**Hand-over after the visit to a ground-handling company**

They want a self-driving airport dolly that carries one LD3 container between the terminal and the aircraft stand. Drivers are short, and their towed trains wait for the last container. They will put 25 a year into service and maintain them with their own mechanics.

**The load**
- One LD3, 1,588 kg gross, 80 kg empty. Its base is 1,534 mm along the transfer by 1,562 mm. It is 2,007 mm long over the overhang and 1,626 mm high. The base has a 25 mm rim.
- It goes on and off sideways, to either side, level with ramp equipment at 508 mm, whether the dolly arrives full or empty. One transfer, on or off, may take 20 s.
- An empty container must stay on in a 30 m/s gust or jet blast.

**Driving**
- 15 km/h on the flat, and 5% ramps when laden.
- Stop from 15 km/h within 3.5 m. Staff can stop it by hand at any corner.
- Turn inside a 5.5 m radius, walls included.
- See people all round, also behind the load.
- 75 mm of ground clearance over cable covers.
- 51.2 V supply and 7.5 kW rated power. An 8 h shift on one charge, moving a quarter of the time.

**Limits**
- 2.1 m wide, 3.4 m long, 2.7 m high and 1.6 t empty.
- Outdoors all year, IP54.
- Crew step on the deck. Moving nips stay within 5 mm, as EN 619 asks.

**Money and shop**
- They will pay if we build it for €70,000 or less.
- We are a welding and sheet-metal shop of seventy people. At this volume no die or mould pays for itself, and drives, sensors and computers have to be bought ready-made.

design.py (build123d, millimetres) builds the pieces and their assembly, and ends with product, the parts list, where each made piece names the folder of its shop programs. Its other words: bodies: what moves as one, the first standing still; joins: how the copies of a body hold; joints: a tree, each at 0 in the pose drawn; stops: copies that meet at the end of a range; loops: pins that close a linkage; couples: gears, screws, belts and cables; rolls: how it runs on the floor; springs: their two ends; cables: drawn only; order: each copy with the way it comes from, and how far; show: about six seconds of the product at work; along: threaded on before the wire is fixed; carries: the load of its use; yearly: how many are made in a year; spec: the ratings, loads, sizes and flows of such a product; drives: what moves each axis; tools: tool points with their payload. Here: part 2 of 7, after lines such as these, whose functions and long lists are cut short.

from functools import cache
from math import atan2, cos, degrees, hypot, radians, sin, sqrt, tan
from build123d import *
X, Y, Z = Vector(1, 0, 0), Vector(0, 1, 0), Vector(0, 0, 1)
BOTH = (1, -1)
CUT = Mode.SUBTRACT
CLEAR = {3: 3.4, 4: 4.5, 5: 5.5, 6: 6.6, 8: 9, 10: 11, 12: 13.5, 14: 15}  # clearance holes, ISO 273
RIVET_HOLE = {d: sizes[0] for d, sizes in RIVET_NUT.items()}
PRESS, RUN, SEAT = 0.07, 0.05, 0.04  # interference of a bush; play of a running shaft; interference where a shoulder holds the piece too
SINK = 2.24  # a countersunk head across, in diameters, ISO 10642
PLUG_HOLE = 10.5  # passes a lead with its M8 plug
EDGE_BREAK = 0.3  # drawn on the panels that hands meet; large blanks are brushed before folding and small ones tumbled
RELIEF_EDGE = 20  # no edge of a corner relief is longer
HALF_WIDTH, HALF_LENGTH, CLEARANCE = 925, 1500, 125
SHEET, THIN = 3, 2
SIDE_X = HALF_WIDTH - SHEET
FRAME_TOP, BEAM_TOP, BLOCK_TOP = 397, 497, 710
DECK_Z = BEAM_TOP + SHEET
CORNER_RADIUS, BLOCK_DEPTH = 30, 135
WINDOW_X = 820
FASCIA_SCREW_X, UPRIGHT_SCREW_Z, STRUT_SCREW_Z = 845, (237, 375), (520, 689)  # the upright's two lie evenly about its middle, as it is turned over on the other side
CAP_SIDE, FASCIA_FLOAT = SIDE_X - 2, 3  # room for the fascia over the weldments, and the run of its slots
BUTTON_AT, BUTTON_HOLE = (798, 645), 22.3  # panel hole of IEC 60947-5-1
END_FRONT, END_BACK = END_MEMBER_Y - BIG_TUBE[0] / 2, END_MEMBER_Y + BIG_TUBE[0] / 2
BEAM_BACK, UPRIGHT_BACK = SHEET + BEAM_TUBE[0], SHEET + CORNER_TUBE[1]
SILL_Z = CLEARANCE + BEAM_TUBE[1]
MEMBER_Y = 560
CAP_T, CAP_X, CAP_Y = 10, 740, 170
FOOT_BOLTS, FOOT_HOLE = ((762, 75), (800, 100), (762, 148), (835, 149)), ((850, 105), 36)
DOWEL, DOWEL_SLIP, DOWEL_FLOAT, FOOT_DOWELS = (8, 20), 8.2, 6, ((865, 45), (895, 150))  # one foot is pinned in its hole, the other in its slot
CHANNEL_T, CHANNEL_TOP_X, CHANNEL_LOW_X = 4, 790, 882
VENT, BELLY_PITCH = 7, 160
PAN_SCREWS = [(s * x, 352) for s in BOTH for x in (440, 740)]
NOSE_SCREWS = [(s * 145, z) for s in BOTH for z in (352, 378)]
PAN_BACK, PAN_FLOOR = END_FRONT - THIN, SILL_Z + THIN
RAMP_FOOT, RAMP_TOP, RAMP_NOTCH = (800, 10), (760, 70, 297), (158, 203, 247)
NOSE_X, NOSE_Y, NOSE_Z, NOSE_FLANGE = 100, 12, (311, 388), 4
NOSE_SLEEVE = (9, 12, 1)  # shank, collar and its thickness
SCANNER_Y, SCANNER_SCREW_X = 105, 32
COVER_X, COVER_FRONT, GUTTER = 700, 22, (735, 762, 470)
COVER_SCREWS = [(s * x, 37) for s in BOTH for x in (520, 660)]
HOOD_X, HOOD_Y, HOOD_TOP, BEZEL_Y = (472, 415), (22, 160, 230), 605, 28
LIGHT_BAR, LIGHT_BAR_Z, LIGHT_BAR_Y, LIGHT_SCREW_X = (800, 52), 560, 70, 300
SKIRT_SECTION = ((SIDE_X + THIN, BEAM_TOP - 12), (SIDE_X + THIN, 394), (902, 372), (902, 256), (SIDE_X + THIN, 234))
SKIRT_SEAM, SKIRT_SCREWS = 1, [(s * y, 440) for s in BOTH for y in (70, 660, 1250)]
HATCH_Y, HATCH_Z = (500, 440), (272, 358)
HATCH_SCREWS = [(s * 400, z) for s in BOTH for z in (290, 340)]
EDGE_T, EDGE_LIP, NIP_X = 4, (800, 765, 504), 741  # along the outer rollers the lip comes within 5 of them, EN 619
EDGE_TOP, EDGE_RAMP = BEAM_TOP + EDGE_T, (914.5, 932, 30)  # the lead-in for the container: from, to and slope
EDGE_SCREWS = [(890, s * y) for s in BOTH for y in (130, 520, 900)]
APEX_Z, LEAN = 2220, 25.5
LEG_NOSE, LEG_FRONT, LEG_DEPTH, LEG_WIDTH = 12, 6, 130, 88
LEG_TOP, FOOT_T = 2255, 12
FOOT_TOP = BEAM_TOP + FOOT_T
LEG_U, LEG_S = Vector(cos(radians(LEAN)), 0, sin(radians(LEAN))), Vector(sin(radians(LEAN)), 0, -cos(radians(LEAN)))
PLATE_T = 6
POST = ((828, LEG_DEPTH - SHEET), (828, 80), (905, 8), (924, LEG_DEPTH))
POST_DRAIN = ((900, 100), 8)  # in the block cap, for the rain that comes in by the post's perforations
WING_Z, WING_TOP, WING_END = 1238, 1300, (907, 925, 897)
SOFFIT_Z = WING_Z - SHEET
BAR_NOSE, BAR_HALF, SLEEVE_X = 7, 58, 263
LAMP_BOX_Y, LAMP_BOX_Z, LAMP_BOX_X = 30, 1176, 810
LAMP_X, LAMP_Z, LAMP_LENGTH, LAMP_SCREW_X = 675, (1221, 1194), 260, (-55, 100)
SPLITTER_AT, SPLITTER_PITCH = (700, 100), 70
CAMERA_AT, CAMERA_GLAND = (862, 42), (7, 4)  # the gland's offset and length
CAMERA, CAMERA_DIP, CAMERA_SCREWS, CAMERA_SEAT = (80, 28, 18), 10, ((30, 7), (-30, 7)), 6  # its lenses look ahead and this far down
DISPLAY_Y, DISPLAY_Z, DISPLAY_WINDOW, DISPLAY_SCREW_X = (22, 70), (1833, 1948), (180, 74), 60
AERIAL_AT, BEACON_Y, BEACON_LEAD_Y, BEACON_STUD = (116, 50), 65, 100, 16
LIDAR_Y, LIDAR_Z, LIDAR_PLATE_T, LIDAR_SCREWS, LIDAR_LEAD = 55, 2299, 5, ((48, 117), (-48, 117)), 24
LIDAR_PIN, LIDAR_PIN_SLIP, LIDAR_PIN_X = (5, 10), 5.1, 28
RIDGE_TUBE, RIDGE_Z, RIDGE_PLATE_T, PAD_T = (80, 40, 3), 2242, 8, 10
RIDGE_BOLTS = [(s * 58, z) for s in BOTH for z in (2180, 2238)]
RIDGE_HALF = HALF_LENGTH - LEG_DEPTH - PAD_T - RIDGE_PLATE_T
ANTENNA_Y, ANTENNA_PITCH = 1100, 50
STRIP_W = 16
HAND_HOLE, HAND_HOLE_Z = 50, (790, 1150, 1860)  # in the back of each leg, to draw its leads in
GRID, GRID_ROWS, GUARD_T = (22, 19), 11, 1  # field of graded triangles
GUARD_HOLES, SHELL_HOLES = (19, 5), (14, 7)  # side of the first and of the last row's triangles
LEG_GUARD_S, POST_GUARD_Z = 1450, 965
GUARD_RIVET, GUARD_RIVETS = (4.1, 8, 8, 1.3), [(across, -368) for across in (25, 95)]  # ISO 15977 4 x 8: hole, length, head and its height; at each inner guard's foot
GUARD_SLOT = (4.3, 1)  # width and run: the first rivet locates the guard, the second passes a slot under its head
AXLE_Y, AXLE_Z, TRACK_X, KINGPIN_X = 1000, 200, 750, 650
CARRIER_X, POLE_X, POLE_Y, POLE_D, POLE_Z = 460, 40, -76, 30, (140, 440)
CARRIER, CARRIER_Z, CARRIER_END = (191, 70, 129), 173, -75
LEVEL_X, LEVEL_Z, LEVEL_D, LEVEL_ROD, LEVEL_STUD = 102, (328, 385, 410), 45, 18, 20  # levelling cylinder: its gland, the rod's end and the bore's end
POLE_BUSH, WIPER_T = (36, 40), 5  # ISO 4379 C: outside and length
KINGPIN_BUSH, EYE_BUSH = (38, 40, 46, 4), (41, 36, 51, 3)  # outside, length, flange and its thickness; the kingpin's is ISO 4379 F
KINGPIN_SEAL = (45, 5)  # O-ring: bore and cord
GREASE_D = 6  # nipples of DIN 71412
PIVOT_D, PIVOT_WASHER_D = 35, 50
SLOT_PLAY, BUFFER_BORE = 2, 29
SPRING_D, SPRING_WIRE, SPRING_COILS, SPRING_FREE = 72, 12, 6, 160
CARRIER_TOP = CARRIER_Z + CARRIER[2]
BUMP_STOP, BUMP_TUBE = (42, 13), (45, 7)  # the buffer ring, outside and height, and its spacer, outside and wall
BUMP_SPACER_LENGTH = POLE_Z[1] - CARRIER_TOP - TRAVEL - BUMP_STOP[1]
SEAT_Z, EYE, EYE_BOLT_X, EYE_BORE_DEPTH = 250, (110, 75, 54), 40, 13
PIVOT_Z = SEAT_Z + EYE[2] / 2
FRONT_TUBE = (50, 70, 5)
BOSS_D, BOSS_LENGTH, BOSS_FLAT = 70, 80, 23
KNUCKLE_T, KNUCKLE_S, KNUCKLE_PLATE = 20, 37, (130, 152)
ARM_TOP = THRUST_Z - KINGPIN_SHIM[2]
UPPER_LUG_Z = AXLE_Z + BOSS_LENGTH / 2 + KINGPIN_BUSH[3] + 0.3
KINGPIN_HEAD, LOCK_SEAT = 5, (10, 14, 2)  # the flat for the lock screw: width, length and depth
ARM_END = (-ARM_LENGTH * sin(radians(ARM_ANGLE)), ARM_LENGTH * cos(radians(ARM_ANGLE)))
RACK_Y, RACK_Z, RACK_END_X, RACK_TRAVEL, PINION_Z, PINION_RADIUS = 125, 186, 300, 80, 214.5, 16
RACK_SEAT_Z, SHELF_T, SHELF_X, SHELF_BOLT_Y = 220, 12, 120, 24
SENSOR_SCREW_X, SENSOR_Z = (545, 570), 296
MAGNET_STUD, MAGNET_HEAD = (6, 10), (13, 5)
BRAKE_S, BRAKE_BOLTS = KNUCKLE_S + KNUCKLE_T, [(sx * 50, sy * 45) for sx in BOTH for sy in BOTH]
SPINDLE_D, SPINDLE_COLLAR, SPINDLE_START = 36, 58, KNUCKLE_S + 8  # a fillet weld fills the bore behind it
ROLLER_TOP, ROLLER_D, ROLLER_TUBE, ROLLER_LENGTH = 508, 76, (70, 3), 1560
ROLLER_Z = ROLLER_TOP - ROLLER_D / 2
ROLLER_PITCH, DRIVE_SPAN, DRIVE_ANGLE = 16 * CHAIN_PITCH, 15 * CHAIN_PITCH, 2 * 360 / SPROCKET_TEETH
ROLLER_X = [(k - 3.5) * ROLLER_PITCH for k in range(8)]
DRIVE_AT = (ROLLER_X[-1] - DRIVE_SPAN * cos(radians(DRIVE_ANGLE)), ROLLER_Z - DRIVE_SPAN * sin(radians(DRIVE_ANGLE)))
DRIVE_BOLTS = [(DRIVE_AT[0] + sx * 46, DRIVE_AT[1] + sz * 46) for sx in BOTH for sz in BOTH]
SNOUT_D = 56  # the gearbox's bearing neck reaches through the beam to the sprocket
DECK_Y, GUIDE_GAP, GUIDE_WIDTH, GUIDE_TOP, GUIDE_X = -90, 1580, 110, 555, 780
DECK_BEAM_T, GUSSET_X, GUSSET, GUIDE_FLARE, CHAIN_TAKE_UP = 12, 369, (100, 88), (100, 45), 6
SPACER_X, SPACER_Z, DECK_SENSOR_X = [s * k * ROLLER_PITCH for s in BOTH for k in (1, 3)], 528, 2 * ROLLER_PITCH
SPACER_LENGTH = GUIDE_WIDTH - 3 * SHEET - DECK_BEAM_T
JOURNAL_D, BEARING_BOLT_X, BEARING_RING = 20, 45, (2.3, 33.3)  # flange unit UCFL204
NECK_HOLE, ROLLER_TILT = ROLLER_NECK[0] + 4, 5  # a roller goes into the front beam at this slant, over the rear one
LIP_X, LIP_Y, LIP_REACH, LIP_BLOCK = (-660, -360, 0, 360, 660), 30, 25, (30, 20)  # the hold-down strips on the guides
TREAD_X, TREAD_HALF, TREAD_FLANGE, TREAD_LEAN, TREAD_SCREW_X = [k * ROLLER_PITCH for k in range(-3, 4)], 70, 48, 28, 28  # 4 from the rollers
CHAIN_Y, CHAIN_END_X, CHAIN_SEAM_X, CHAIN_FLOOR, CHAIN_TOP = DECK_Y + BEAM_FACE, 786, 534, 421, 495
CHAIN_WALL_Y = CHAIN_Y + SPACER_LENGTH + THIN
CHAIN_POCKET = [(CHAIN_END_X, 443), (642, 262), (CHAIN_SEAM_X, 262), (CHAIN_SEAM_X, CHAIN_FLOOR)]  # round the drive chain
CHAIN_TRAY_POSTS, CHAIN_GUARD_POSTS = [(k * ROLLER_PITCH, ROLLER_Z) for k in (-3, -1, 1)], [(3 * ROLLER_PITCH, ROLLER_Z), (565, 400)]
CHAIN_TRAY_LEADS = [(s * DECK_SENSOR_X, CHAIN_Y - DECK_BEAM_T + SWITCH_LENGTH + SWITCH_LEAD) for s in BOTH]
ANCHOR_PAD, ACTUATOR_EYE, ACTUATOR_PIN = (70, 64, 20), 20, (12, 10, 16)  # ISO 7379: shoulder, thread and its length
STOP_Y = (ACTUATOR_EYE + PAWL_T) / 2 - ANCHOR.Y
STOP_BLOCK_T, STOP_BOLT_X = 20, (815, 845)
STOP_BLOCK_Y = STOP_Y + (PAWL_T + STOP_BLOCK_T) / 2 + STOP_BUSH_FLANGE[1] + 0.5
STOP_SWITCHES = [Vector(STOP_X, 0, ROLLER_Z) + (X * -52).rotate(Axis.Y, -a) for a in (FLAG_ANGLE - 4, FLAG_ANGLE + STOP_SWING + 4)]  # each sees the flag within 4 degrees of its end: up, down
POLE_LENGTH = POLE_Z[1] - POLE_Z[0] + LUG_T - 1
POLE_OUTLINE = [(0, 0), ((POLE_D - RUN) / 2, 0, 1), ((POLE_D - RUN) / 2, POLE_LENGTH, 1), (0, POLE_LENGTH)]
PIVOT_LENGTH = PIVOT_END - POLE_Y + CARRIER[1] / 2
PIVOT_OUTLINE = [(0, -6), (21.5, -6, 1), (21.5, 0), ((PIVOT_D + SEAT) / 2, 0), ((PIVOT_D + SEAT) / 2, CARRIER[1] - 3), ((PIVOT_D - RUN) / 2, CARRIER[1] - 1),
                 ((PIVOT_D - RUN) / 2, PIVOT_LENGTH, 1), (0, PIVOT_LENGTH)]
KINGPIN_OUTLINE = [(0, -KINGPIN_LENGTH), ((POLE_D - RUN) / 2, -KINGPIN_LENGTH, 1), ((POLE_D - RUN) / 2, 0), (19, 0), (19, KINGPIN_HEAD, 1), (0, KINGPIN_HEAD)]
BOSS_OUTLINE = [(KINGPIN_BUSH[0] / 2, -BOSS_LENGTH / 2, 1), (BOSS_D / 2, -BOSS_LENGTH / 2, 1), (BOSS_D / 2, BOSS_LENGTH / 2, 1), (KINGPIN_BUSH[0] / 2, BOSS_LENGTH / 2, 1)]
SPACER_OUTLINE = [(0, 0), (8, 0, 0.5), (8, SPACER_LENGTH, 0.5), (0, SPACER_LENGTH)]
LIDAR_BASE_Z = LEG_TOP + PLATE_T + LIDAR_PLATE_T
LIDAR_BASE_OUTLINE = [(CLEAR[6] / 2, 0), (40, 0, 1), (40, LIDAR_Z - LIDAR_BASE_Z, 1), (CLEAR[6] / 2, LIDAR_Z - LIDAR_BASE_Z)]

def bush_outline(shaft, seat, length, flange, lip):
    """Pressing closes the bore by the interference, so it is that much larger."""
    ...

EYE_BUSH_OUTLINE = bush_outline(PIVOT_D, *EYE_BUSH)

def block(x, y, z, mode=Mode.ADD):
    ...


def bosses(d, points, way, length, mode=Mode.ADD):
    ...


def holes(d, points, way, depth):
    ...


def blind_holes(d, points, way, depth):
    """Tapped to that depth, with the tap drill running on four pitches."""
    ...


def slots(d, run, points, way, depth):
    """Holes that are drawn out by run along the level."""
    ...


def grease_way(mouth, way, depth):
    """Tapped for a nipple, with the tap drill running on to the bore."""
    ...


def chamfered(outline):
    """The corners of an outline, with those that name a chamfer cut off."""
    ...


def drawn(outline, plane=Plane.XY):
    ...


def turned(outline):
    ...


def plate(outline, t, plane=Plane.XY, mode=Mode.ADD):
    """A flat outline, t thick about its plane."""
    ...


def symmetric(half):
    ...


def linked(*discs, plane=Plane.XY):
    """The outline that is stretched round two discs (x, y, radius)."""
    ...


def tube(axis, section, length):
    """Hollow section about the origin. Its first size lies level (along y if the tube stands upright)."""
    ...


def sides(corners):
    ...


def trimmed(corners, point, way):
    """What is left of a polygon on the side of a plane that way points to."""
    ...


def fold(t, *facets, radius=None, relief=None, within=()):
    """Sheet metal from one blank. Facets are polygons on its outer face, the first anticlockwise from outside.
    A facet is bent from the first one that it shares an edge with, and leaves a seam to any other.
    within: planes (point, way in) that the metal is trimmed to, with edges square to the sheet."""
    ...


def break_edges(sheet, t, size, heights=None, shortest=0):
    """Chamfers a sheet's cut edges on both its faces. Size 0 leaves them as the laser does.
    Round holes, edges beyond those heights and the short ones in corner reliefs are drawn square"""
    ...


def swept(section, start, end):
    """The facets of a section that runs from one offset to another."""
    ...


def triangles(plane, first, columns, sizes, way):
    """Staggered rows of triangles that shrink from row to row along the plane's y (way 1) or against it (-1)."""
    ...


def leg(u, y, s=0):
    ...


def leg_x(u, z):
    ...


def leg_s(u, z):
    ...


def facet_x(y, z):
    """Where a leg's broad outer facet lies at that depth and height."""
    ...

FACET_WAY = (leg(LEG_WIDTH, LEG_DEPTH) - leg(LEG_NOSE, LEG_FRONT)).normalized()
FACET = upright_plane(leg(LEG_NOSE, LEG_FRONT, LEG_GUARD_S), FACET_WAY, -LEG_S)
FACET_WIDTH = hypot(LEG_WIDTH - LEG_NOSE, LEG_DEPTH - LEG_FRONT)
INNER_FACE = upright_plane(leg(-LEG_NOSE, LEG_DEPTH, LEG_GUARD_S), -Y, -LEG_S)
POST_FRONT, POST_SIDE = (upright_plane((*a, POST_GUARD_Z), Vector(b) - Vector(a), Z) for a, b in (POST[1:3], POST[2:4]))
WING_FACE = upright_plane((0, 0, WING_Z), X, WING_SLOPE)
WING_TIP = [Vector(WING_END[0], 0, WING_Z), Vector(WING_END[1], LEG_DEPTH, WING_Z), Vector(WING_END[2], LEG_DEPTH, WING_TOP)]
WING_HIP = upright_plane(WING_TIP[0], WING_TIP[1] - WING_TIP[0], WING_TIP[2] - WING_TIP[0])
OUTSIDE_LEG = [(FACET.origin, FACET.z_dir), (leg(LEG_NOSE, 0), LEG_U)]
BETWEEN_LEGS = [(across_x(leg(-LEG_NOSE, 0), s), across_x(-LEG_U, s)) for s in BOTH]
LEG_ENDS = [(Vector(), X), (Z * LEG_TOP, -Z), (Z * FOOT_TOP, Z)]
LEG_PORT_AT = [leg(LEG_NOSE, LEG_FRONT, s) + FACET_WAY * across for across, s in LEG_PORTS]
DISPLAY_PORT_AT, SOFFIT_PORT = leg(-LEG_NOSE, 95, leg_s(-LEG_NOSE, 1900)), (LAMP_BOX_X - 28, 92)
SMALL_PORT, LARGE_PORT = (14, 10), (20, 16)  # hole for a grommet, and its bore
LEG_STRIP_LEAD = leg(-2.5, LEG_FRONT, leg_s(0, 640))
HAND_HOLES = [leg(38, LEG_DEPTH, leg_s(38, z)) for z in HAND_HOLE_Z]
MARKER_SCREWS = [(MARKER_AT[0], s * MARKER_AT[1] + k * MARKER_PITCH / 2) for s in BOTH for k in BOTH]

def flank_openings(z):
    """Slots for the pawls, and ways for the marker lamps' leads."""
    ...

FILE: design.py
def deck_beam(driven, underside):
    """Drawn in x and z. Each roller goes into a hole of the front beam and drops into a notch of the driven one. Cables pass under it beside the rails."""
    top, arch, web = GUIDE_TOP - 7, 428, SIDE_X - CHANNEL_T
    half = [(190, FRAME_TOP), (190, arch, 8), (310, arch, 8), (310, FRAME_TOP), (530, FRAME_TOP), (560, underside), (web, underside),
            (web, BEAM_TOP - 14), (GUIDE_X - 6, BEAM_TOP - 14), (GUIDE_X - 6, top, 8)]
    with BuildPart() as beam:
        with BuildSketch():
            add(drawn(symmetric(half)))
            if driven:
                with Locations(*[(x, top) for x in ROLLER_X]):
                    SlotCenterToCenter(2 * (top - ROLLER_Z), NECK_HOLE, rotation=90, mode=CUT)
                with Locations((DRIVE_AT[0], DRIVE_AT[1] + 30)):
                    RectangleRounded(140, 184, 12)
                add(drawn([(CHAIN_SEAM_X, CHAIN_POCKET[0][1]), *CHAIN_POCKET[2::-1]]))
                with Locations((DRIVE_AT[0], DRIVE_AT[1] - 50)):
                    SlotCenterToCenter(100, SNOUT_D + CHAIN_TAKE_UP, rotation=90, mode=CUT)
                with Locations(*DRIVE_BOLTS):
                    SlotCenterToCenter(CHAIN_TAKE_UP, CLEAR[8], rotation=DRIVE_ANGLE, mode=CUT)
        extrude(amount=DECK_BEAM_T / 2, both=True)
        face = DECK_BEAM_T / 2
        if not driven:
            holes(NECK_HOLE, [(x, ROLLER_Z, face) for x in ROLLER_X], -Z, DECK_BEAM_T)
        holes(10, [(x + s * BEARING_BOLT_X, ROLLER_Z, face) for x in ROLLER_X for s in BOTH], -Z, DECK_BEAM_T)
        holes(12, [(s * DECK_SENSOR_X, SPACER_Z, face) for s in BOTH], -Z, DECK_BEAM_T)
    return beam.part


def make_front_deck_beam():
    return deck_beam(False, 438)  # the steered tyres reach under it at full lock and roll


def make_rear_deck_beam():
    return deck_beam(True, 410)  # just over the side rails' lower bends


def make_deck_gusset():
    """Braces a deck beam on a main rail against the container's push when the dolly brakes."""
    length, height = GUSSET
    with BuildPart() as gusset:
        plate([(0, 0, 8), (length, 0), (length, 12), (12, height), (0, height)], DECK_BEAM_T)
    return gusset.part


def make_guide_spacer():
    with BuildPart() as spacer:
        turned(SPACER_OUTLINE)
        blind_holes(8, [Z * SPACER_LENGTH], -Z, 18)
    return spacer.part


def make_lip_block():
    across, high = LIP_BLOCK
    with BuildPart() as seat:
        Box(across, across, high)
        holes(8, [Z * high / 2], -Z, high)
    return seat.part


def make_tread_post():
    head = TREAD_SCREW_X + 12
    with BuildPart() as post:
        plate(symmetric([(15, FRAME_TOP), (15, BEAM_TOP - 40), (head, BEAM_TOP - 24), (head, BEAM_TOP)]), DECK_BEAM_T)
        blind_holes(6, [(s * TREAD_SCREW_X, BEAM_TOP, 0) for s in BOTH], -Y, 15)
    return post.part


def make_actuator_anchor():
    with BuildPart() as anchor:
        Box(*ANCHOR_PAD)
        holes(ACTUATOR_PIN[1], [Z * ANCHOR_PAD[2] / 2], -Z, ANCHOR_PAD[2])
    return anchor.part


def make_switch_plate():
    """Drawn in x and z. It stands on the middle outrigger and reaches into the side rail."""
    up, down = STOP_SWITCHES
    inner, heel, outer, top = round(up.X) - 16, CHANNEL_LOW_X - 6, SIDE_X - 8, ROLLER_Z - 13
    with BuildPart() as holder:
        plate([(inner, FRAME_TOP), (heel, FRAME_TOP), (heel, FRAME_TOP + 11), (outer, FRAME_TOP + 11), (outer, top - 15), (inner + 34, top), (inner, top, 4)], PLATE_T)
        holes(12, [(p.X, p.Z, PLATE_T / 2) for p in (up, down)], -Z, PLATE_T)
    return holder.part


# Fascia, bumper recess, covers and flanks


def make_fascia(edge_break=EDGE_BREAK):
    plan = [(-HALF_WIDTH, BLOCK_DEPTH, 0), (-HALF_WIDTH, 0, 0), (HALF_WIDTH, 0, 0), (HALF_WIDTH, BLOCK_DEPTH, 0)]
    edge = STRIP_W / 2 + 1
    with BuildPart() as fascia:
        fold(SHEET, *swept(plan, Z * CLEARANCE, Z * BLOCK_TOP), radius=CORNER_RADIUS - SHEET)
        plate(symmetric([(WINDOW_X, SILL_Z), (WINDOW_X, FRAME_TOP)]), 4 * SHEET, Plane.XZ, CUT)
        plate(symmetric([(leg_x(edge, z), z) for z in (BEAM_TOP, BLOCK_TOP + 5)]), 4 * SHEET, Plane.XZ, CUT)
        slots(CLEAR[6], FASCIA_FLOAT, [(s * FASCIA_SCREW_X, 0, z) for s in BOTH for z in UPRIGHT_SCREW_Z + STRUT_SCREW_Z], Y, SHEET)
        holes(BUTTON_HOLE, [(s * BUTTON_AT[0], 0, BUTTON_AT[1]) for s in BOTH], Y, SHEET)
        break_edges(fascia, SHEET, edge_break)
    return fascia.part


PAN_LEADS, LIGHT_LEAD = ((0, 243), (28, 243), (-230, 250), (230, 250)), (60, 130)


def make_recess_pan(edge_break=EDGE_BREAK):
    x, top = WINDOW_X - 2, FRAME_TOP - 2
    back = [(x, END_FRONT, SILL_Z), (-x, END_FRONT, SILL_Z), (-x, END_FRONT, top), (x, END_FRONT, top)]
    floor = [back[0], back[1], (-x, SHEET + 3, SILL_Z), (x, SHEET + 3, SILL_Z)]
    cheeks = [[(s * x, y, z) for y, z in ((END_FRONT, SILL_Z), (END_FRONT, top), (SHEET + 3, top), (SHEET + 3, SILL_Z))] for s in BOTH]
    with BuildPart() as pan:
        fold(THIN, back, floor, *cheeks)
        holes(CLEAR[6], [(x, PAN_BACK, z) for x, z in PAN_SCREWS + NOSE_SCREWS], Y, THIN)
        holes(SMALL_PORT[0], [(x, PAN_BACK, z) for x, z in PAN_LEADS], Y, THIN)
        holes(CLEAR[5], [(s * SCANNER_SCREW_X, SCANNER_Y, SILL_Z) for s in BOTH], Z, THIN)
        break_edges(pan, THIN, edge_break, shortest=RELIEF_EDGE)
    return pan.part


def make_bumper_insert():
    (foot_x, foot_y), (top_x, top_y, top_z), (inner, notch_x, notch_z) = RAMP_FOOT, RAMP_TOP, RAMP_NOTCH
    notch_y = foot_y + (top_y - foot_y) * (notch_z - PAN_FLOOR) / (top_z - PAN_FLOOR)
    ramp = symmetric([(foot_x, foot_y, PAN_FLOOR), (top_x, top_y, top_z), (inner, top_y, top_z), (notch_x, notch_y, notch_z)])
    shelves = [[(s * x, y, top_z) for x, y in ((inner, top_y), (top_x, top_y), (foot_x, PAN_BACK), (inner, PAN_BACK))] for s in BOTH]
    with BuildPart() as insert:
        fold(THIN, ramp, *shelves, within=[(Z * PAN_FLOOR, Z)])
        holes(PLUG_HOLE, [(s * (inner + 9), top_y + 50, top_z) for s in BOTH], -Z, THIN)
    return insert.part


def make_scanner_nose():
    wall, low, high = 3, *NOSE_Z
    wide = RAMP_NOTCH[0] - 2
    with BuildPart() as nose:
        for inset, mode in ((0, Mode.ADD), (wall, CUT)):
            side = [(wide - 1.3 * inset, low - inset), (wide - 1.3 * inset, low), (NOSE_X - inset / 2, high - inset)] if inset else [(wide, low), (NOSE_X, high)]
            plan = [(NOSE_X - inset / 2, NOSE_Y + inset), (wide - inset, RAMP_TOP[1] + inset / 2), (wide - inset, PAN_BACK - 1.5 * inset)]
            shape = extrude(drawn(symmetric(side), Plane.XZ), PAN_BACK, dir=Y, mode=Mode.PRIVATE)
            add(shape & extrude(drawn(symmetric(plan)), high, dir=Z, mode=Mode.PRIVATE), mode=mode)
        block((-wide, wide), (PAN_BACK - NOSE_FLANGE, PAN_BACK), (low, high))
        holes(NOSE_SLEEVE[0] + 0.3, [(x, PAN_BACK, z) for x, z in NOSE_SCREWS], -Y, NOSE_FLANGE)
    return nose.part


def bay_cover(length):
    """From the bumper beam to the container guide, with a gutter on each side."""
    slope_x, gutter_x, gutter_z = GUTTER
    start, flange = BEAM_BACK + 3, SPACER_Z + 16
    top = symmetric([(COVER_X, COVER_FRONT, DECK_Z), (COVER_X, start, DECK_Z), (COVER_X, length - 12, DECK_Z), (COVER_X, length, DECK_Z), (COVER_X - 12, length, DECK_Z)])
    upstand = [(s * (COVER_X - 12), length, z) for s, z in ((1, DECK_Z), (-1, DECK_Z), (-1, flange), (1, flange))]
    slopes = [[(s * COVER_X, start, DECK_Z), (s * COVER_X, length - 12, DECK_Z)] + [(s * slope_x, y, gutter_z) for y in (length - 12, CAP_Y + 5, start)] for s in BOTH]
    gutters = [[(s * x, y, gutter_z) for x, y in ((slope_x, CAP_Y + 5), (slope_x, length - 12), (gutter_x, length - 12), (gutter_x, CAP_Y + 5))] for s in BOTH]
    with BuildPart() as cover:
        fold(SHEET, top, upstand, *slopes, *gutters)
        holes(CLEAR[6], [(*p, DECK_Z) for p in COVER_SCREWS + [(s * LIGHT_SCREW_X, LIGHT_BAR_Y) for s in BOTH]], -Z, SHEET)
        holes(SMALL_PORT[0], [(*LIGHT_LEAD, DECK_Z)], -Z, SHEET)
        holes(CLEAR[8], [(x, length, SPACER_Z) for x in SPACER_X], Y, SHEET)
    return cover.part


def cover_length(s):
    return HALF_LENGTH + s * DECK_Y - GUIDE_GAP / 2 - GUIDE_WIDTH + SHEET


def make_front_cover():
    return bay_cover(cover_length(1))


def make_rear_cover():
    return bay_cover(cover_length(-1))


def make_light_hood(edge_break=EDGE_BREAK):
    (low_x, top_x), (front, top_back, low_back) = HOOD_X, HOOD_Y
    roof = symmetric([(top_x, front, HOOD_TOP), (top_x, top_back, HOOD_TOP)])
    cheeks = [[(s * top_x, front, HOOD_TOP), (s * top_x, top_back, HOOD_TOP), (s * low_x, low_back, DECK_Z), (s * low_x, front, DECK_Z)] for s in BOTH]
    back = symmetric([(top_x, top_back, HOOD_TOP), (low_x, low_back, DECK_Z)])
    with BuildPart() as hood:
        fold(THIN, roof, *cheeks, back, within=[(Z * DECK_Z, Z)])
        break_edges(hood, THIN, edge_break, shortest=RELIEF_EDGE)
    return hood.part


def make_light_bezel(edge_break=EDGE_BREAK):
    with BuildPart() as bezel:
        plate(symmetric([(HOOD_X[0] - 5, DECK_Z + 1), (HOOD_X[1] - 3, HOOD_TOP - 3.5)]), THIN)
        with BuildSketch():
            with Locations((0, LIGHT_BAR_Z)):
                RectangleRounded(LIGHT_BAR[0] + 2, LIGHT_BAR[1] + 2, 6)
        extrude(amount=THIN, both=True, mode=CUT)
        break_edges(bezel, THIN, edge_break)
    return bezel.part


def half_skirt(s, edge_break):
    """The right (s = 1) or left half of a flank's skirt, as seen from outside."""
    start, end = sorted((s * SKIRT_SEAM / 2, s * (HALF_LENGTH - BLOCK_DEPTH - SKIRT_SEAM)))
    with BuildPart() as skirt:
        fold(THIN, *swept([(x, 0, z) for x, z in SKIRT_SECTION], Y * start, Y * end))
        holes(CLEAR[6], [(SIDE_X, y, z) for y, z in SKIRT_SCREWS if s * y > 0], X, THIN)
        holes(RIVET_HOLE[4], [(SKIRT_SECTION[2][0], y, z) for y, z in HATCH_SCREWS if s * y > 0], -X, THIN)
        block((SKIRT_SECTION[2][0] - 5, SKIRT_SECTION[2][0] + 5), (s * 30, s * 370), (HATCH_Z[0] + 6, HATCH_Z[1] - 6), CUT)  # opening to the fuses
        break_edges(skirt, THIN, edge_break)
    return skirt.part


def make_left_skirt(edge_break=EDGE_BREAK):
    return half_skirt(-1, edge_break)


def make_right_skirt(edge_break=EDGE_BREAK):
    return half_skirt(1, edge_break)


def make_side_hatch(edge_break=EDGE_BREAK):
    with BuildPart() as hatch:
        plate(symmetric([(HATCH_Y[0], HATCH_Z[0], 4), (HATCH_Y[1], HATCH_Z[1], 4)]), SHEET)
        holes(CLEAR[4], [(*p, SHEET / 2) for p in HATCH_SCREWS], -Z, SHEET)
        break_edges(hatch, SHEET, edge_break)
    return hatch.part


def deck_edge(lane, edge_break):
    """The container crosses it between the guides, whose middle lies at y = lane."""
    half, (start, end, slope) = HALF_LENGTH - CAP_Y - 2, EDGE_RAMP
    section = [(NIP_X, 0, EDGE_LIP[2]), (EDGE_LIP[0], 0, EDGE_TOP), (start, 0, EDGE_TOP), (end, 0, EDGE_TOP - (end - start) * tan(radians(slope)))]
    with BuildPart() as edge:
        fold(EDGE_T, *swept(section, Y * -half, Y * half), radius=6)
        flank_openings(EDGE_TOP)
        for s in BOTH:
            guide = (lane + s * (GUIDE_GAP / 2 - 2), lane + s * (GUIDE_GAP / 2 + GUIDE_WIDTH + 2))
            block((0, EDGE_LIP[0] + 3), guide, (BEAM_TOP - 1, GUIDE_TOP), CUT)
            block((0, EDGE_LIP[1]), (guide[0], s * HALF_LENGTH), (BEAM_TOP - 1, GUIDE_TOP), CUT)
            block((STOP_BOLT_X[0] - 9, STOP_BOLT_X[1] + 9), (s * STOP_Y, s * (STOP_BLOCK_Y + 9)), (BEAM_TOP, GUIDE_TOP), CUT)
        holes(CLEAR[5], [(*p, EDGE_TOP) for p in MARKER_SCREWS], -Z, EDGE_T)
        with Locations(*[(*p, EDGE_TOP) for p in EDGE_SCREWS]):
            CounterSinkHole(CLEAR[5] / 2, SINK * 5 / 2, EDGE_T + 1, 90)
        break_edges(edge, EDGE_T, edge_break)
    return edge.part


def make_left_deck_edge(edge_break=EDGE_BREAK):
    return deck_edge(DECK_Y, edge_break)


def make_right_deck_edge(edge_break=EDGE_BREAK):
    return deck_edge(-DECK_Y, edge_break)


def make_container_guide(edge_break=EDGE_BREAK):
    """Its inner face lies at y = 0, its outer face toward -y. The flared ends lead the container in and shut the chains off"""
    end, drop = GUIDE_X + GUIDE_FLARE[0], Z * (DECK_Z + 3 - GUIDE_TOP)
    top = [Vector(p) for p in symmetric([(end, -GUIDE_WIDTH, GUIDE_TOP), (end, -GUIDE_FLARE[1], GUIDE_TOP), (GUIDE_X, 0, GUIDE_TOP)])]
    walls = [[a, b, b + drop, a + drop] for a, b in sides(top)]
    walls[2][3:3] = [(s * (GUIDE_X - 20), 0, ROLLER_Z + 18) for s in (-1, 1)]
    with BuildPart() as guide:
        fold(SHEET, top, *walls, relief=8)
        holes(CLEAR[8], [(x, -GUIDE_WIDTH, SPACER_Z) for x in SPACER_X], Y, SHEET)
        holes(16, [(s * DECK_SENSOR_X, 0, SPACER_Z) for s in BOTH], -Y, SHEET)
        holes(CLEAR[8], [(x, -LIP_Y, GUIDE_TOP) for x in LIP_X], -Z, SHEET)
        break_edges(guide, SHEET, edge_break, shortest=RELIEF_EDGE)
    return guide.part


def make_guide_lip(edge_break=EDGE_BREAK):
    """Reaches over the rim of the container's base and holds it down in wind and jet blast"""
    with BuildPart() as lip:
        plate(symmetric([(GUIDE_X, -LIP_Y - LIP_BLOCK[0] / 2, 6), (GUIDE_X, 0), (GUIDE_X - 80, LIP_REACH)]), PLATE_T)
        holes(CLEAR[8], [(x, -LIP_Y, PLATE_T / 2) for x in LIP_X], -Z, PLATE_T)
        break_edges(lip, PLATE_T, edge_break)
    return lip.part


TREAD_SCREWS = [(sx * TREAD_SCREW_X, sy * MEMBER_Y) for sx in BOTH for sy in BOTH]


def make_tread(edge_break=EDGE_BREAK):
    """Fills the gap between two rollers. Its flanges lean away under its edges, so the nip is narrowest near the top"""
    toe = (TREAD_HALF - TREAD_FLANGE * sin(radians(TREAD_LEAN)), 0, DECK_Z - TREAD_FLANGE * cos(radians(TREAD_LEAN)))
    section = symmetric([(TREAD_HALF, 0, DECK_Z), toe])
    with BuildPart() as tread:
        fold(SHEET, *swept([section[k] for k in (2, 3, 0, 1)], *[Y * (DECK_Y + s * ROLLER_LENGTH / 2) for s in (-1, 1)]))
        holes(CLEAR[6], [(*p, DECK_Z) for p in TREAD_SCREWS], -Z, SHEET)
        break_edges(tread, SHEET, edge_break)
    return tread.part


def chain_cover(wall, rim, posts):
    """A wall behind the chains, with flanges that reach the deck beam along its rim"""
    wall, rim = ([Vector(x, CHAIN_WALL_Y, z) for x, z in points] for points in (wall, rim))
    fold(THIN, wall, *swept(rim, Vector(), Y * (CHAIN_Y + 1 - CHAIN_WALL_Y)), relief=6)
    holes(CLEAR[8], [(x, CHAIN_WALL_Y, z) for x, z in posts], -Y, THIN)


def make_chain_tray():
    wall = [(CHAIN_SEAM_X - 1, CHAIN_TOP), (CHAIN_SEAM_X - 1, CHAIN_FLOOR), (-CHAIN_END_X, CHAIN_FLOOR), (-CHAIN_END_X, CHAIN_TOP)]
    with BuildPart() as tray:
        chain_cover(wall, wall[1:], CHAIN_TRAY_POSTS)
        holes(SMALL_PORT[0], [(*p, CHAIN_FLOOR) for p in CHAIN_TRAY_LEADS], Z, THIN)
    return tray.part


def make_chain_guard():
    wall = [(CHAIN_SEAM_X, CHAIN_TOP), (CHAIN_END_X, CHAIN_TOP), *CHAIN_POCKET]
    with BuildPart() as cover:
        chain_cover(wall, wall[1:], CHAIN_GUARD_POSTS)
    return cover.part


# Mast


def mirrored(part):
    with BuildPart() as other:
        add(mirror(part, Plane.YZ, mode=Mode.PRIVATE))
    return other.part


LEG_RUN = (LEG_S * -100, LEG_S * 2000)
LEG_OPEN_Z = (BLOCK_TOP, DISPLAY_Z[0])  # foot and apex are welded


@cache
def make_left_leg_face(edge_break=EDGE_BREAK):
    section = [leg(-LEG_NOSE, LEG_FRONT), leg(LEG_NOSE, LEG_FRONT), leg(LEG_WIDTH, LEG_DEPTH)]
    with BuildPart() as face:
        fold(SHEET, *swept(section, *LEG_RUN[::-1]), within=LEG_ENDS + [(Y * LEG_DEPTH, -Y)])
        extrude(triangles(FACET, 26, 5, SHELL_HOLES, 1), SHEET, dir=-FACET.z_dir, mode=CUT)
        holes(LARGE_PORT[0], LEG_PORT_AT, -FACET.z_dir, SHEET)
        holes(PLUG_HOLE, [LEG_STRIP_LEAD], Y, SHEET)
        break_edges(face, SHEET, edge_break, LEG_OPEN_Z)
    return face.part


def make_right_leg_face(edge_break=EDGE_BREAK):
    return mirrored(make_left_leg_face(edge_break))


@cache
def make_left_leg_back(edge_break=EDGE_BREAK):
    section = [leg(LEG_WIDTH, LEG_DEPTH), leg(-LEG_NOSE, LEG_DEPTH), leg(-LEG_NOSE, LEG_FRONT + SHEET)]
    with BuildPart() as back:
        fold(SHEET, *swept(section, *LEG_RUN[::-1]), within=LEG_ENDS + [(FACET.origin - FACET.z_dir * SHEET, -FACET.z_dir)])
        extrude(triangles(INNER_FACE, 26, 4, SHELL_HOLES, 1), SHEET, dir=LEG_U, mode=CUT)
        holes(GUARD_RIVET[0], [INNER_FACE.from_local_coords(p) for p in GUARD_RIVETS], LEG_U, SHEET)
        holes(LARGE_PORT[0], [DISPLAY_PORT_AT], LEG_U, SHEET)  # leads to the display
        holes(16, [(0, LEG_DEPTH, RIDGE_Z - 2)], -Y, SHEET)  # antenna lead
        holes(HAND_HOLE, HAND_HOLES, -Y, SHEET)
        break_edges(back, SHEET, edge_break, LEG_OPEN_Z)
    return back.part


def make_right_leg_back(edge_break=EDGE_BREAK):
    return mirrored(make_left_leg_back(edge_break))


def guard(outline, first, columns, edge_break, rivets=()):
    with BuildPart() as sheet:
        plate(outline, GUARD_T)
        extrude(triangles(Plane.XY, first, columns, GUARD_HOLES, -1), GUARD_T, both=True, mode=CUT)
        break_edges(sheet, GUARD_T, edge_break)
        if rivets:
            holes(GUARD_RIVET[0], [(*rivets[0], GUARD_T / 2)], -Z, GUARD_T)
            slots(*GUARD_SLOT, [(*rivets[1], GUARD_T / 2)], -Z, GUARD_T)
    return sheet.part


def make_leg_guard(edge_break=EDGE_BREAK):
    low = lambda across: (BLOCK_TOP + 1 - (FACET.origin + FACET_WAY * across).Z) / cos(radians(LEAN))
    return guard([(5, 0), (5, low(5)), (FACET_WIDTH - 1, low(FACET_WIDTH - 1)), (FACET_WIDTH - 1, 0)], 26, 5, edge_break)


def make_inner_guard(edge_break=EDGE_BREAK):
    low, wide = LEG_GUARD_S - leg_s(-LEG_NOSE, FOOT_TOP + 3), LEG_DEPTH - LEG_FRONT - 4
    return guard([(7, 0), (7, low), (wide, low), (wide, 0)], 26, 4, edge_break, GUARD_RIVETS)


def make_post_guard(edge_break=EDGE_BREAK):
    return guard([(4, 0), (4, BLOCK_TOP + 1 - POST_GUARD_Z), (93, BLOCK_TOP + 1 - POST_GUARD_Z), (93, 0)], 21, 3, edge_break)


def make_post_side_guard(edge_break=EDGE_BREAK):
    return guard([(12, 0), (12, BLOCK_TOP + 1 - POST_GUARD_Z), (122, BLOCK_TOP + 1 - POST_GUARD_Z), (122, 0)], 28, 4, edge_break)


@cache
def make_left_post(edge_break=EDGE_BREAK):
    with BuildPart() as post:
        fold(SHEET, *swept([(*p, 0) for p in POST], Z * BLOCK_TOP, Z * SOFFIT_Z))
        for plane, first, columns in ((POST_FRONT, 21, 3), (POST_SIDE, 28, 4)):
            extrude(triangles(plane, first, columns, SHELL_HOLES, 1), SHEET, dir=-plane.z_dir, mode=CUT)
        break_edges(post, SHEET, edge_break)
    return post.part


def make_right_post(edge_break=EDGE_BREAK):
    return mirrored(make_left_post(edge_break))


def make_post_back(edge_break=EDGE_BREAK):
    with BuildPart() as back:
        plate([(POST[0][0], BLOCK_TOP), (POST[3][0] - 3.6, BLOCK_TOP), (POST[3][0] - 3.6, SOFFIT_Z), (POST[0][0], SOFFIT_Z)], SHEET)
        break_edges(back, SHEET, edge_break)
    return back.part


def make_mast_foot():
    with BuildPart() as foot:
        plate([(CAP_X, COVER_FRONT, 6), (WINDOW_X + 12, COVER_FRONT), (WINDOW_X + 12, SHEET), (CAP_SIDE, SHEET, CORNER_RADIUS - SHEET), (CAP_SIDE, CAP_Y, 6), (CAP_X, CAP_Y, 6)], FOOT_T)
        holes(10, [(*p, FOOT_T / 2) for p in FOOT_BOLTS], -Z, FOOT_T)
        holes(FOOT_HOLE[1], [(*FOOT_HOLE[0], FOOT_T / 2)], -Z, FOOT_T)
        holes(DOWEL_SLIP, [(*FOOT_DOWELS[0], FOOT_T / 2)], -Z, FOOT_T)
        slots(DOWEL_SLIP, DOWEL_FLOAT, [(*FOOT_DOWELS[1], FOOT_T / 2)], -Z, FOOT_T)
    return foot.part


BLOCK_CAP_Z = BLOCK_TOP - PLATE_T


def make_block_cap():
    with BuildPart() as cap:
        with BuildSketch() as sketch:
            Polygon((facet_x(LEG_FRONT, BLOCK_CAP_Z), SHEET), (CAP_SIDE, SHEET), (CAP_SIDE, LEG_DEPTH), (facet_x(LEG_DEPTH, BLOCK_CAP_Z), LEG_DEPTH),
                    (facet_x(LEG_FRONT, BLOCK_CAP_Z), LEG_FRONT), align=None)
            fillet(sketch.vertices().group_by(Axis.X)[-1].sort_by(Axis.Y)[0], CORNER_RADIUS - SHEET)
        extrude(amount=PLATE_T / 2, both=True)
        holes(POST_DRAIN[1], [(*POST_DRAIN[0], PLATE_T / 2)], -Z, PLATE_T)
    return cap.part


def make_block_back():
    with BuildPart() as back:
        plate([(leg_x(0, FOOT_TOP), FOOT_TOP), (CAP_SIDE, FOOT_TOP), (CAP_SIDE, BLOCK_TOP), (leg_x(0, BLOCK_TOP), BLOCK_TOP)], SHEET)
    return back.part


def make_block_strut():
    with BuildPart() as strut:
        block((FASCIA_SCREW_X - 11, FASCIA_SCREW_X + 25), (FOOT_TOP, BLOCK_CAP_Z), (-PLATE_T / 2, PLATE_T / 2))
        holes(6, [(FASCIA_SCREW_X, z, PLATE_T / 2) for z in STRUT_SCREW_Z], -Z, PLATE_T)
    return strut.part


def crossbar(nose, x0, x1, edge_break=0):
    rise = BAR_HALF / (LEG_DEPTH - BAR_NOSE) * (LEG_DEPTH - nose)
    section = [(0, LEG_DEPTH, WING_Z + rise), (0, nose, WING_Z), (0, LEG_DEPTH, WING_Z - rise)]
    with BuildPart() as bar:
        fold(SHEET, *swept(section, X * x0, X * x1), within=BETWEEN_LEGS + [(Y * LEG_DEPTH, -Y)])
        break_edges(bar, SHEET, edge_break, shortest=RELIEF_EDGE)
    return bar.part


def make_crossbar(edge_break=EDGE_BREAK):
    return crossbar(BAR_NOSE, -HALF_WIDTH, HALF_WIDTH, edge_break)


@cache
def make_left_sleeve():
    return crossbar(BAR_NOSE - SHEET * hypot(BAR_HALF, LEG_DEPTH - BAR_NOSE) / BAR_HALF, SLEEVE_X, HALF_WIDTH)


def make_right_sleeve():
    return mirrored(make_left_sleeve())


def make_crossbar_back(edge_break=EDGE_BREAK):
    with BuildPart() as back:
        plate(symmetric([(leg_x(LEG_NOSE, z), z) for z in (WING_Z - BAR_HALF, WING_Z + BAR_HALF)]), SHEET)
        break_edges(back, SHEET, edge_break)
    return back.part


@cache
def make_left_wing(edge_break=EDGE_BREAK):
    section = [(0, LEG_DEPTH, WING_Z), (0, LEG_DEPTH, WING_TOP), (0, 0, WING_Z)]
    with BuildPart() as wing:
        fold(SHEET, *swept(section, Vector(), X * HALF_WIDTH), within=OUTSIDE_LEG + [(Z * WING_Z, Z), (WING_HIP.origin - WING_HIP.z_dir * SHEET, -WING_HIP.z_dir)])
        for d, points in ((PLUG_HOLE, [(0, CAMERA_GLAND[0])]), (RIVET_HOLE[4], CAMERA_SCREWS)):
            holes(d, [WING_FACE.from_local_coords(Vector(CAMERA_AT) + p) for p in points], -WING_FACE.z_dir, SHEET)
        break_edges(wing, SHEET, edge_break, shortest=RELIEF_EDGE)
    return wing.part


def make_right_wing(edge_break=EDGE_BREAK):
    return mirrored(make_left_wing(edge_break))


def make_wing_tip():
    corners = trimmed(trimmed(WING_TIP, Z * (WING_Z + SHEET * WING_HIP.z_dir.Z), Z), Y * 8, Y)
    with BuildPart() as tip:
        plate([tuple(WING_HIP.to_local_coords(p))[:2] for p in corners], SHEET)
    return tip.part


def make_soffit(edge_break=EDGE_BREAK):
    root = facet_x(LEG_FRONT, SOFFIT_Z)
    with BuildPart() as soffit:
        plate([(root, 0), (WING_END[0], 0), (WING_END[1], LEG_DEPTH), (facet_x(LEG_DEPTH, SOFFIT_Z), LEG_DEPTH), (root, LEG_FRONT)], SHEET)
        holes(SMALL_PORT[0], [(*SOFFIT_PORT, SHEET / 2)], -Z, SHEET)  # camera lead
        break_edges(soffit, SHEET, edge_break)
    return soffit.part


LAMP_LEAD_X = (10, 40)


@cache
def make_left_lamp_box():
    section = [(0, LAMP_BOX_Y, SOFFIT_Z), (0, LAMP_BOX_Y, LAMP_BOX_Z), (0, LEG_DEPTH, LAMP_BOX_Z)]
    with BuildPart() as box:
        fold(THIN, *swept(section, Vector(), X * LAMP_BOX_X), within=OUTSIDE_LEG)
        holes(CLEAR[4], [(LAMP_X + x, LAMP_BOX_Y, z) for x in LAMP_SCREW_X for z in LAMP_Z], Y, THIN)
        holes(PLUG_HOLE, [(LAMP_X + x, LAMP_BOX_Y, z) for x, z in zip(LAMP_LEAD_X, LAMP_Z)], Y, THIN)
        holes(CLEAR[4], [(SPLITTER_AT[0] + s * SPLITTER_PITCH / 2, SPLITTER_AT[1], LAMP_BOX_Z) for s in BOTH], Z, THIN)
    return box.part


def make_right_lamp_box():
    return mirrored(make_left_lamp_box())

def make_display_frame(edge_break=EDGE_BREAK):
    (front, back), (low, top) = DISPLAY_Y, DISPLAY_Z
    with BuildPart() as frame:
        fold(THIN, *swept([(0, front, top), (0, front, low), (0, back, low)], -X * 300, X * 300), within=BETWEEN_LEGS)
        block((-DISPLAY_WINDOW[0] / 2, DISPLAY_WINDOW[0] / 2), (front, front + THIN), (low + 14, low + 14 + DISPLAY_WINDOW[1]), CUT)
        holes(CLEAR[4], [(s * DISPLAY_SCREW_X, AERIAL_AT[1], low) for s in BOTH], Z, THIN)
        holes(CLEAR[8], [(*AERIAL_AT, low)], Z, THIN)
        break_edges(frame, THIN, edge_break, shortest=RELIEF_EDGE)
    return frame.part


def make_visor():
    x = leg_x(-LEG_NOSE, DISPLAY_Z[1] + PLATE_T)
    with BuildPart() as visor:
        plate(symmetric([(40, -8), (x, DISPLAY_Y[0] - 8), (x, LEG_DEPTH)]), PLATE_T)
        holes(CLEAR[10], [(0, BEACON_Y, PLATE_T / 2)], -Z, PLATE_T)
        holes(SMALL_PORT[0], [(0, BEACON_LEAD_Y, PLATE_T / 2)], -Z, PLATE_T)  # beacon lead
    return visor.part


def make_apex_plate():
    with BuildPart() as apex:
        plate(symmetric([(facet_x(20, LEG_TOP) + 2, 20), (facet_x(LEG_DEPTH, LEG_TOP), LEG_DEPTH)]), PLATE_T)
        extrude(linked((0, LIDAR_Y, 8), (0, LIDAR_Y + LIDAR_LEAD, 14)), PLATE_T, both=True, mode=CUT)
        holes(5, [(*p, PLATE_T / 2) for p in LIDAR_SCREWS], -Z, PLATE_T)
    return apex.part


def make_lidar_plate():
    with BuildPart() as seat:
        with BuildSketch():
            Polygon(*chamfered(symmetric([(36, LIDAR_Y + 10), (58, 108), (58, LEG_DEPTH - 3, 4)])), align=None)
            with Locations((0, LIDAR_Y)):
                Circle(42)
        extrude(amount=LIDAR_PLATE_T / 2, both=True)
        for d, points in ((CLEAR[5], LIDAR_SCREWS), (CLEAR[6], [(0, LIDAR_Y)]), (LARGE_PORT[0], [(0, LIDAR_Y + LIDAR_LEAD)]),
                          (LIDAR_PIN_SLIP, [(s * LIDAR_PIN_X, LIDAR_Y) for s in BOTH])):
            holes(d, [(*p, LIDAR_PLATE_T / 2) for p in points], -Z, LIDAR_PLATE_T)
    return seat.part


def make_lidar_base():
    with BuildPart() as base:
        turned(LIDAR_BASE_OUTLINE)
        holes(LARGE_PORT[1], [Y * LIDAR_LEAD], Z, LIDAR_Z - LIDAR_BASE_Z)
        holes(LIDAR_PIN[0], [X * s * LIDAR_PIN_X for s in BOTH], Z, LIDAR_Z - LIDAR_BASE_Z)
    return base.part


def ridge_flange(t, hole, top):
    with BuildPart() as flange:
        plate(symmetric([(74, RIDGE_BOLTS[0][1] - 16, 8), (74, top, 8)]), t)
        holes(hole, [(*p, t / 2) for p in RIDGE_BOLTS], -Z, t)
        holes(16, [(0, RIDGE_Z - 2, t / 2)], -Z, t)
    return flange.part


def make_ridge_pad():
    return ridge_flange(PAD_T, 8, LEG_TOP + PLATE_T)


def make_ridge_end():
    return ridge_flange(RIDGE_PLATE_T, CLEAR[8], RIDGE_Z + RIDGE_TUBE[1] / 2 + 5)


def make_ridge_beam():
    top = RIDGE_TUBE[1] / 2
    with BuildPart() as beam:
        tube("Y", RIDGE_TUBE, 2 * RIDGE_HALF)
        holes(RIVET_HOLE[5], [(0, s * ANTENNA_Y + k * ANTENNA_PITCH / 2, top) for s in BOTH for k in BOTH], -Z, 10)
        holes(14, [(0, s * ANTENNA_Y, top) for s in BOTH], -Z, 10)
    return beam.part


# Suspension and front axle


def make_guide_pole():
    with BuildPart() as pole:
        turned(POLE_OUTLINE)
        blind_holes(12, [Z * POLE_LENGTH], -Z, 24)
    return pole.part


CARRIER_NIPPLES = [(Vector(x, 0, CARRIER[2] / 2), X * s) for x, s in ((CARRIER_END, -1), (CARRIER_END + CARRIER[0], 1))]  # each feeds the room between a pole's bushes


def make_carrier():
    with BuildPart() as carrier:
        with Locations(X * CARRIER_END):
            Box(*CARRIER, align=(Align.MIN, Align.CENTER, Align.MIN))
        holes(POLE_BUSH[0], [X * s * POLE_X for s in BOTH], Z, CARRIER[2])
        holes(PIVOT_D, [(0, -CARRIER[1] / 2, PIVOT_Z - CARRIER_Z)], Y, CARRIER[1])
        chamfer(carrier.edges().filter_by(GeomType.CIRCLE), 1)
        blind_holes(12, [(LEVEL_X, 0, CARRIER[2])], -Z, LEVEL_STUD + 3)
        for mouth, out in CARRIER_NIPPLES:
            grease_way(mouth, -out, abs(mouth.X) - POLE_X)
    return carrier.part


def make_pole_bush():
    bore, (outside, length) = (POLE_D + PRESS) / 2, POLE_BUSH
    with BuildPart() as bush:
        turned([(bore, 0, 0.5), ((outside + PRESS) / 2, 0), ((outside + PRESS) / 2, -length, 0.8), (bore, -length, 0.5)])
    return bush.part


def make_kingpin_bush():
    with BuildPart() as bush:
        turned(bush_outline(POLE_D, *KINGPIN_BUSH))
    return bush.part


def make_kingpin_seal():
    """Stretched over the upper bush's flange, and squeezed 14% between boss and lug."""
    bore, cord = KINGPIN_SEAL
    with BuildPart() as seal:
        Torus((bore + cord) / 2, cord / 2)
    return seal.part


def make_eye_bush():
    with BuildPart() as bush:
        turned(EYE_BUSH_OUTLINE)
    return bush.part


def make_slotted_bush():
    """Lets the pivot slide sideways as the axle rolls."""
    with BuildPart() as bush:
        turned(EYE_BUSH_OUTLINE)
        with BuildSketch(Plane.XY.offset(EYE_BUSH[3])):
            SlotCenterToCenter(SLOT_PLAY, PIVOT_D + PRESS)
        extrude(amount=-EYE_BUSH[1], mode=CUT)
    return bush.part


def make_pivot_pin():
    with BuildPart() as pin:
        turned(PIVOT_OUTLINE)
        blind_holes(12, [Z * PIVOT_LENGTH], -Z, 22)
    return pin.part


def make_pivot_washer():
    with BuildPart() as washer:
        bosses(PIVOT_WASHER_D, [Vector()], Z, PLATE_T)
        holes(CLEAR[12], [Vector()], Z, PLATE_T)
    return washer.part


def make_axle_eye():
    with BuildPart() as eye:
        Box(*EYE, align=(Align.CENTER, Align.CENTER, Align.MIN))
        holes(EYE_BUSH[0], [(0, -EYE[1] / 2, EYE[2] / 2)], Y, EYE[1])
        chamfer(eye.edges().filter_by(GeomType.CIRCLE), 1)
        with Locations(*[(s * EYE_BOLT_X, 0, EYE[2]) for s in BOTH]):
            CounterBoreHole(CLEAR[12] / 2, 10, EYE_BORE_DEPTH)
        holes(GREASE_D, [Z * EYE[2]], -Z, EYE[2] / 2)
    return eye.part


def make_road_spring():
    with BuildPart() as spring:
        bosses(SPRING_D, [Vector()], Z, POLE_Z[1] - CARRIER_TOP)
        holes(SPRING_D - 2 * SPRING_WIRE, [Vector()], Z, POLE_Z[1] - CARRIER_TOP)
    return spring.part


def make_bump_spacer():
    """Rides on the carrier, clear of the wiper, and centres the spring. It meets the short, stiff buffer ring before the cylinder bottoms."""
    outside, wall = BUMP_TUBE
    with BuildPart() as spacer:
        Cylinder(outside / 2, BUMP_SPACER_LENGTH)
        Cylinder(outside / 2 - wall, BUMP_SPACER_LENGTH, mode=CUT)
    return spacer.part


FRONT_TOP = AXLE_Z + FRONT_TUBE[1] / 2


def make_front_beam():
    with BuildPart() as beam:
        tube("X", FRONT_TUBE, 2 * (KINGPIN_X - BOSS_FLAT))
        holes(RIVET_HOLE[6], [(x, 0, FRONT_TUBE[1] / 2) for x in SENSOR_SCREW_X], -Z, 10)
        holes(VENT, [(0, 0, -FRONT_TUBE[1] / 2)], Z, 10)
    return beam.part


def make_axle_seat():
    t = SEAT_Z - FRONT_TOP
    with BuildPart() as seat:
        block((-EYE[0] / 2 - 4, EYE[0] / 2 + 4), (-EYE[1] / 2, EYE[1] / 2), (0, t))
        holes(12, [X * s * EYE_BOLT_X for s in BOTH], Z, t)
    return seat.part


def make_rack_shelf():
    with BuildPart() as shelf:
        plate(symmetric([(55, FRONT_TUBE[0] / 2), (28, RACK_Y + SHELF_BOLT_Y + 18, 6)]), SHELF_T)
        holes(CLEAR[10], [(0, RACK_Y + s * SHELF_BOLT_Y, SHELF_T / 2) for s in BOTH], -Z, SHELF_T)
    return shelf.part


def make_kingpin_boss():
    with BuildPart() as boss:
        turned(BOSS_OUTLINE)
        block((-BOSS_D, -BOSS_FLAT), (-BOSS_D, BOSS_D), (-BOSS_LENGTH, BOSS_LENGTH), CUT)
        holes(GREASE_D, [Y * -BOSS_D / 2], Y, BOSS_D / 2)
    return boss.part


LOCK_Y = (POLE_D - RUN) / 2 - LOCK_SEAT[2]


def make_kingpin():
    """The lock screw's flat clocks it to the knuckle; its head takes the angle sensor's magnet."""
    with BuildPart() as pin:
        turned(KINGPIN_OUTLINE)
        with BuildSketch(Plane((0, LOCK_Y, -KNUCKLE_T / 2), x_dir=Z, z_dir=Y)):
            SlotOverall(LOCK_SEAT[1], LOCK_SEAT[0])
        extrude(amount=LOCK_SEAT[2], mode=CUT)
        blind_holes(MAGNET_STUD[0], [Z * KINGPIN_HEAD], -Z, MAGNET_STUD[1] + 2)
    return pin.part


def make_knuckle_plate():
    with BuildPart() as knuckle:
        with BuildSketch():
            with Locations((0, (ARM_TOP + UPPER_LUG_Z) / 2 - AXLE_Z)):
                RectangleRounded(*KNUCKLE_PLATE, 12)
            Circle(SPINDLE_D / 2, mode=CUT)
        extrude(amount=KNUCKLE_T)
        holes(8, [(*p, 0) for p in BRAKE_BOLTS], Z, KNUCKLE_T)
    return knuckle.part


LUG_RADIUS = 30


def knuckle_lug():
    with BuildSketch() as sketch:
        Circle(LUG_RADIUS)
        Rectangle(KNUCKLE_S, 2 * LUG_RADIUS, align=(Align.MIN, Align.CENTER))
    extrude(sketch.sketch, KNUCKLE_T / 2, both=True)


def make_upper_lug():
    with BuildPart() as lug:
        knuckle_lug()
        holes(POLE_D, [Z * KNUCKLE_T / 2], -Z, KNUCKLE_T)
        holes(8, [Y * LUG_RADIUS], -Y, LUG_RADIUS)
    return lug.part


def make_steering_arm():
    with BuildPart() as arm:
        knuckle_lug()
        extrude(linked((0, 0, LUG_RADIUS - 3), (*ARM_END, 18)), KNUCKLE_T / 2, both=True)
        holes(POLE_D, [Z * KNUCKLE_T / 2], -Z, KNUCKLE_T)
        holes(12, [(*ARM_END, KNUCKLE_T / 2)], -Z, KNUCKLE_T)
    return arm.part
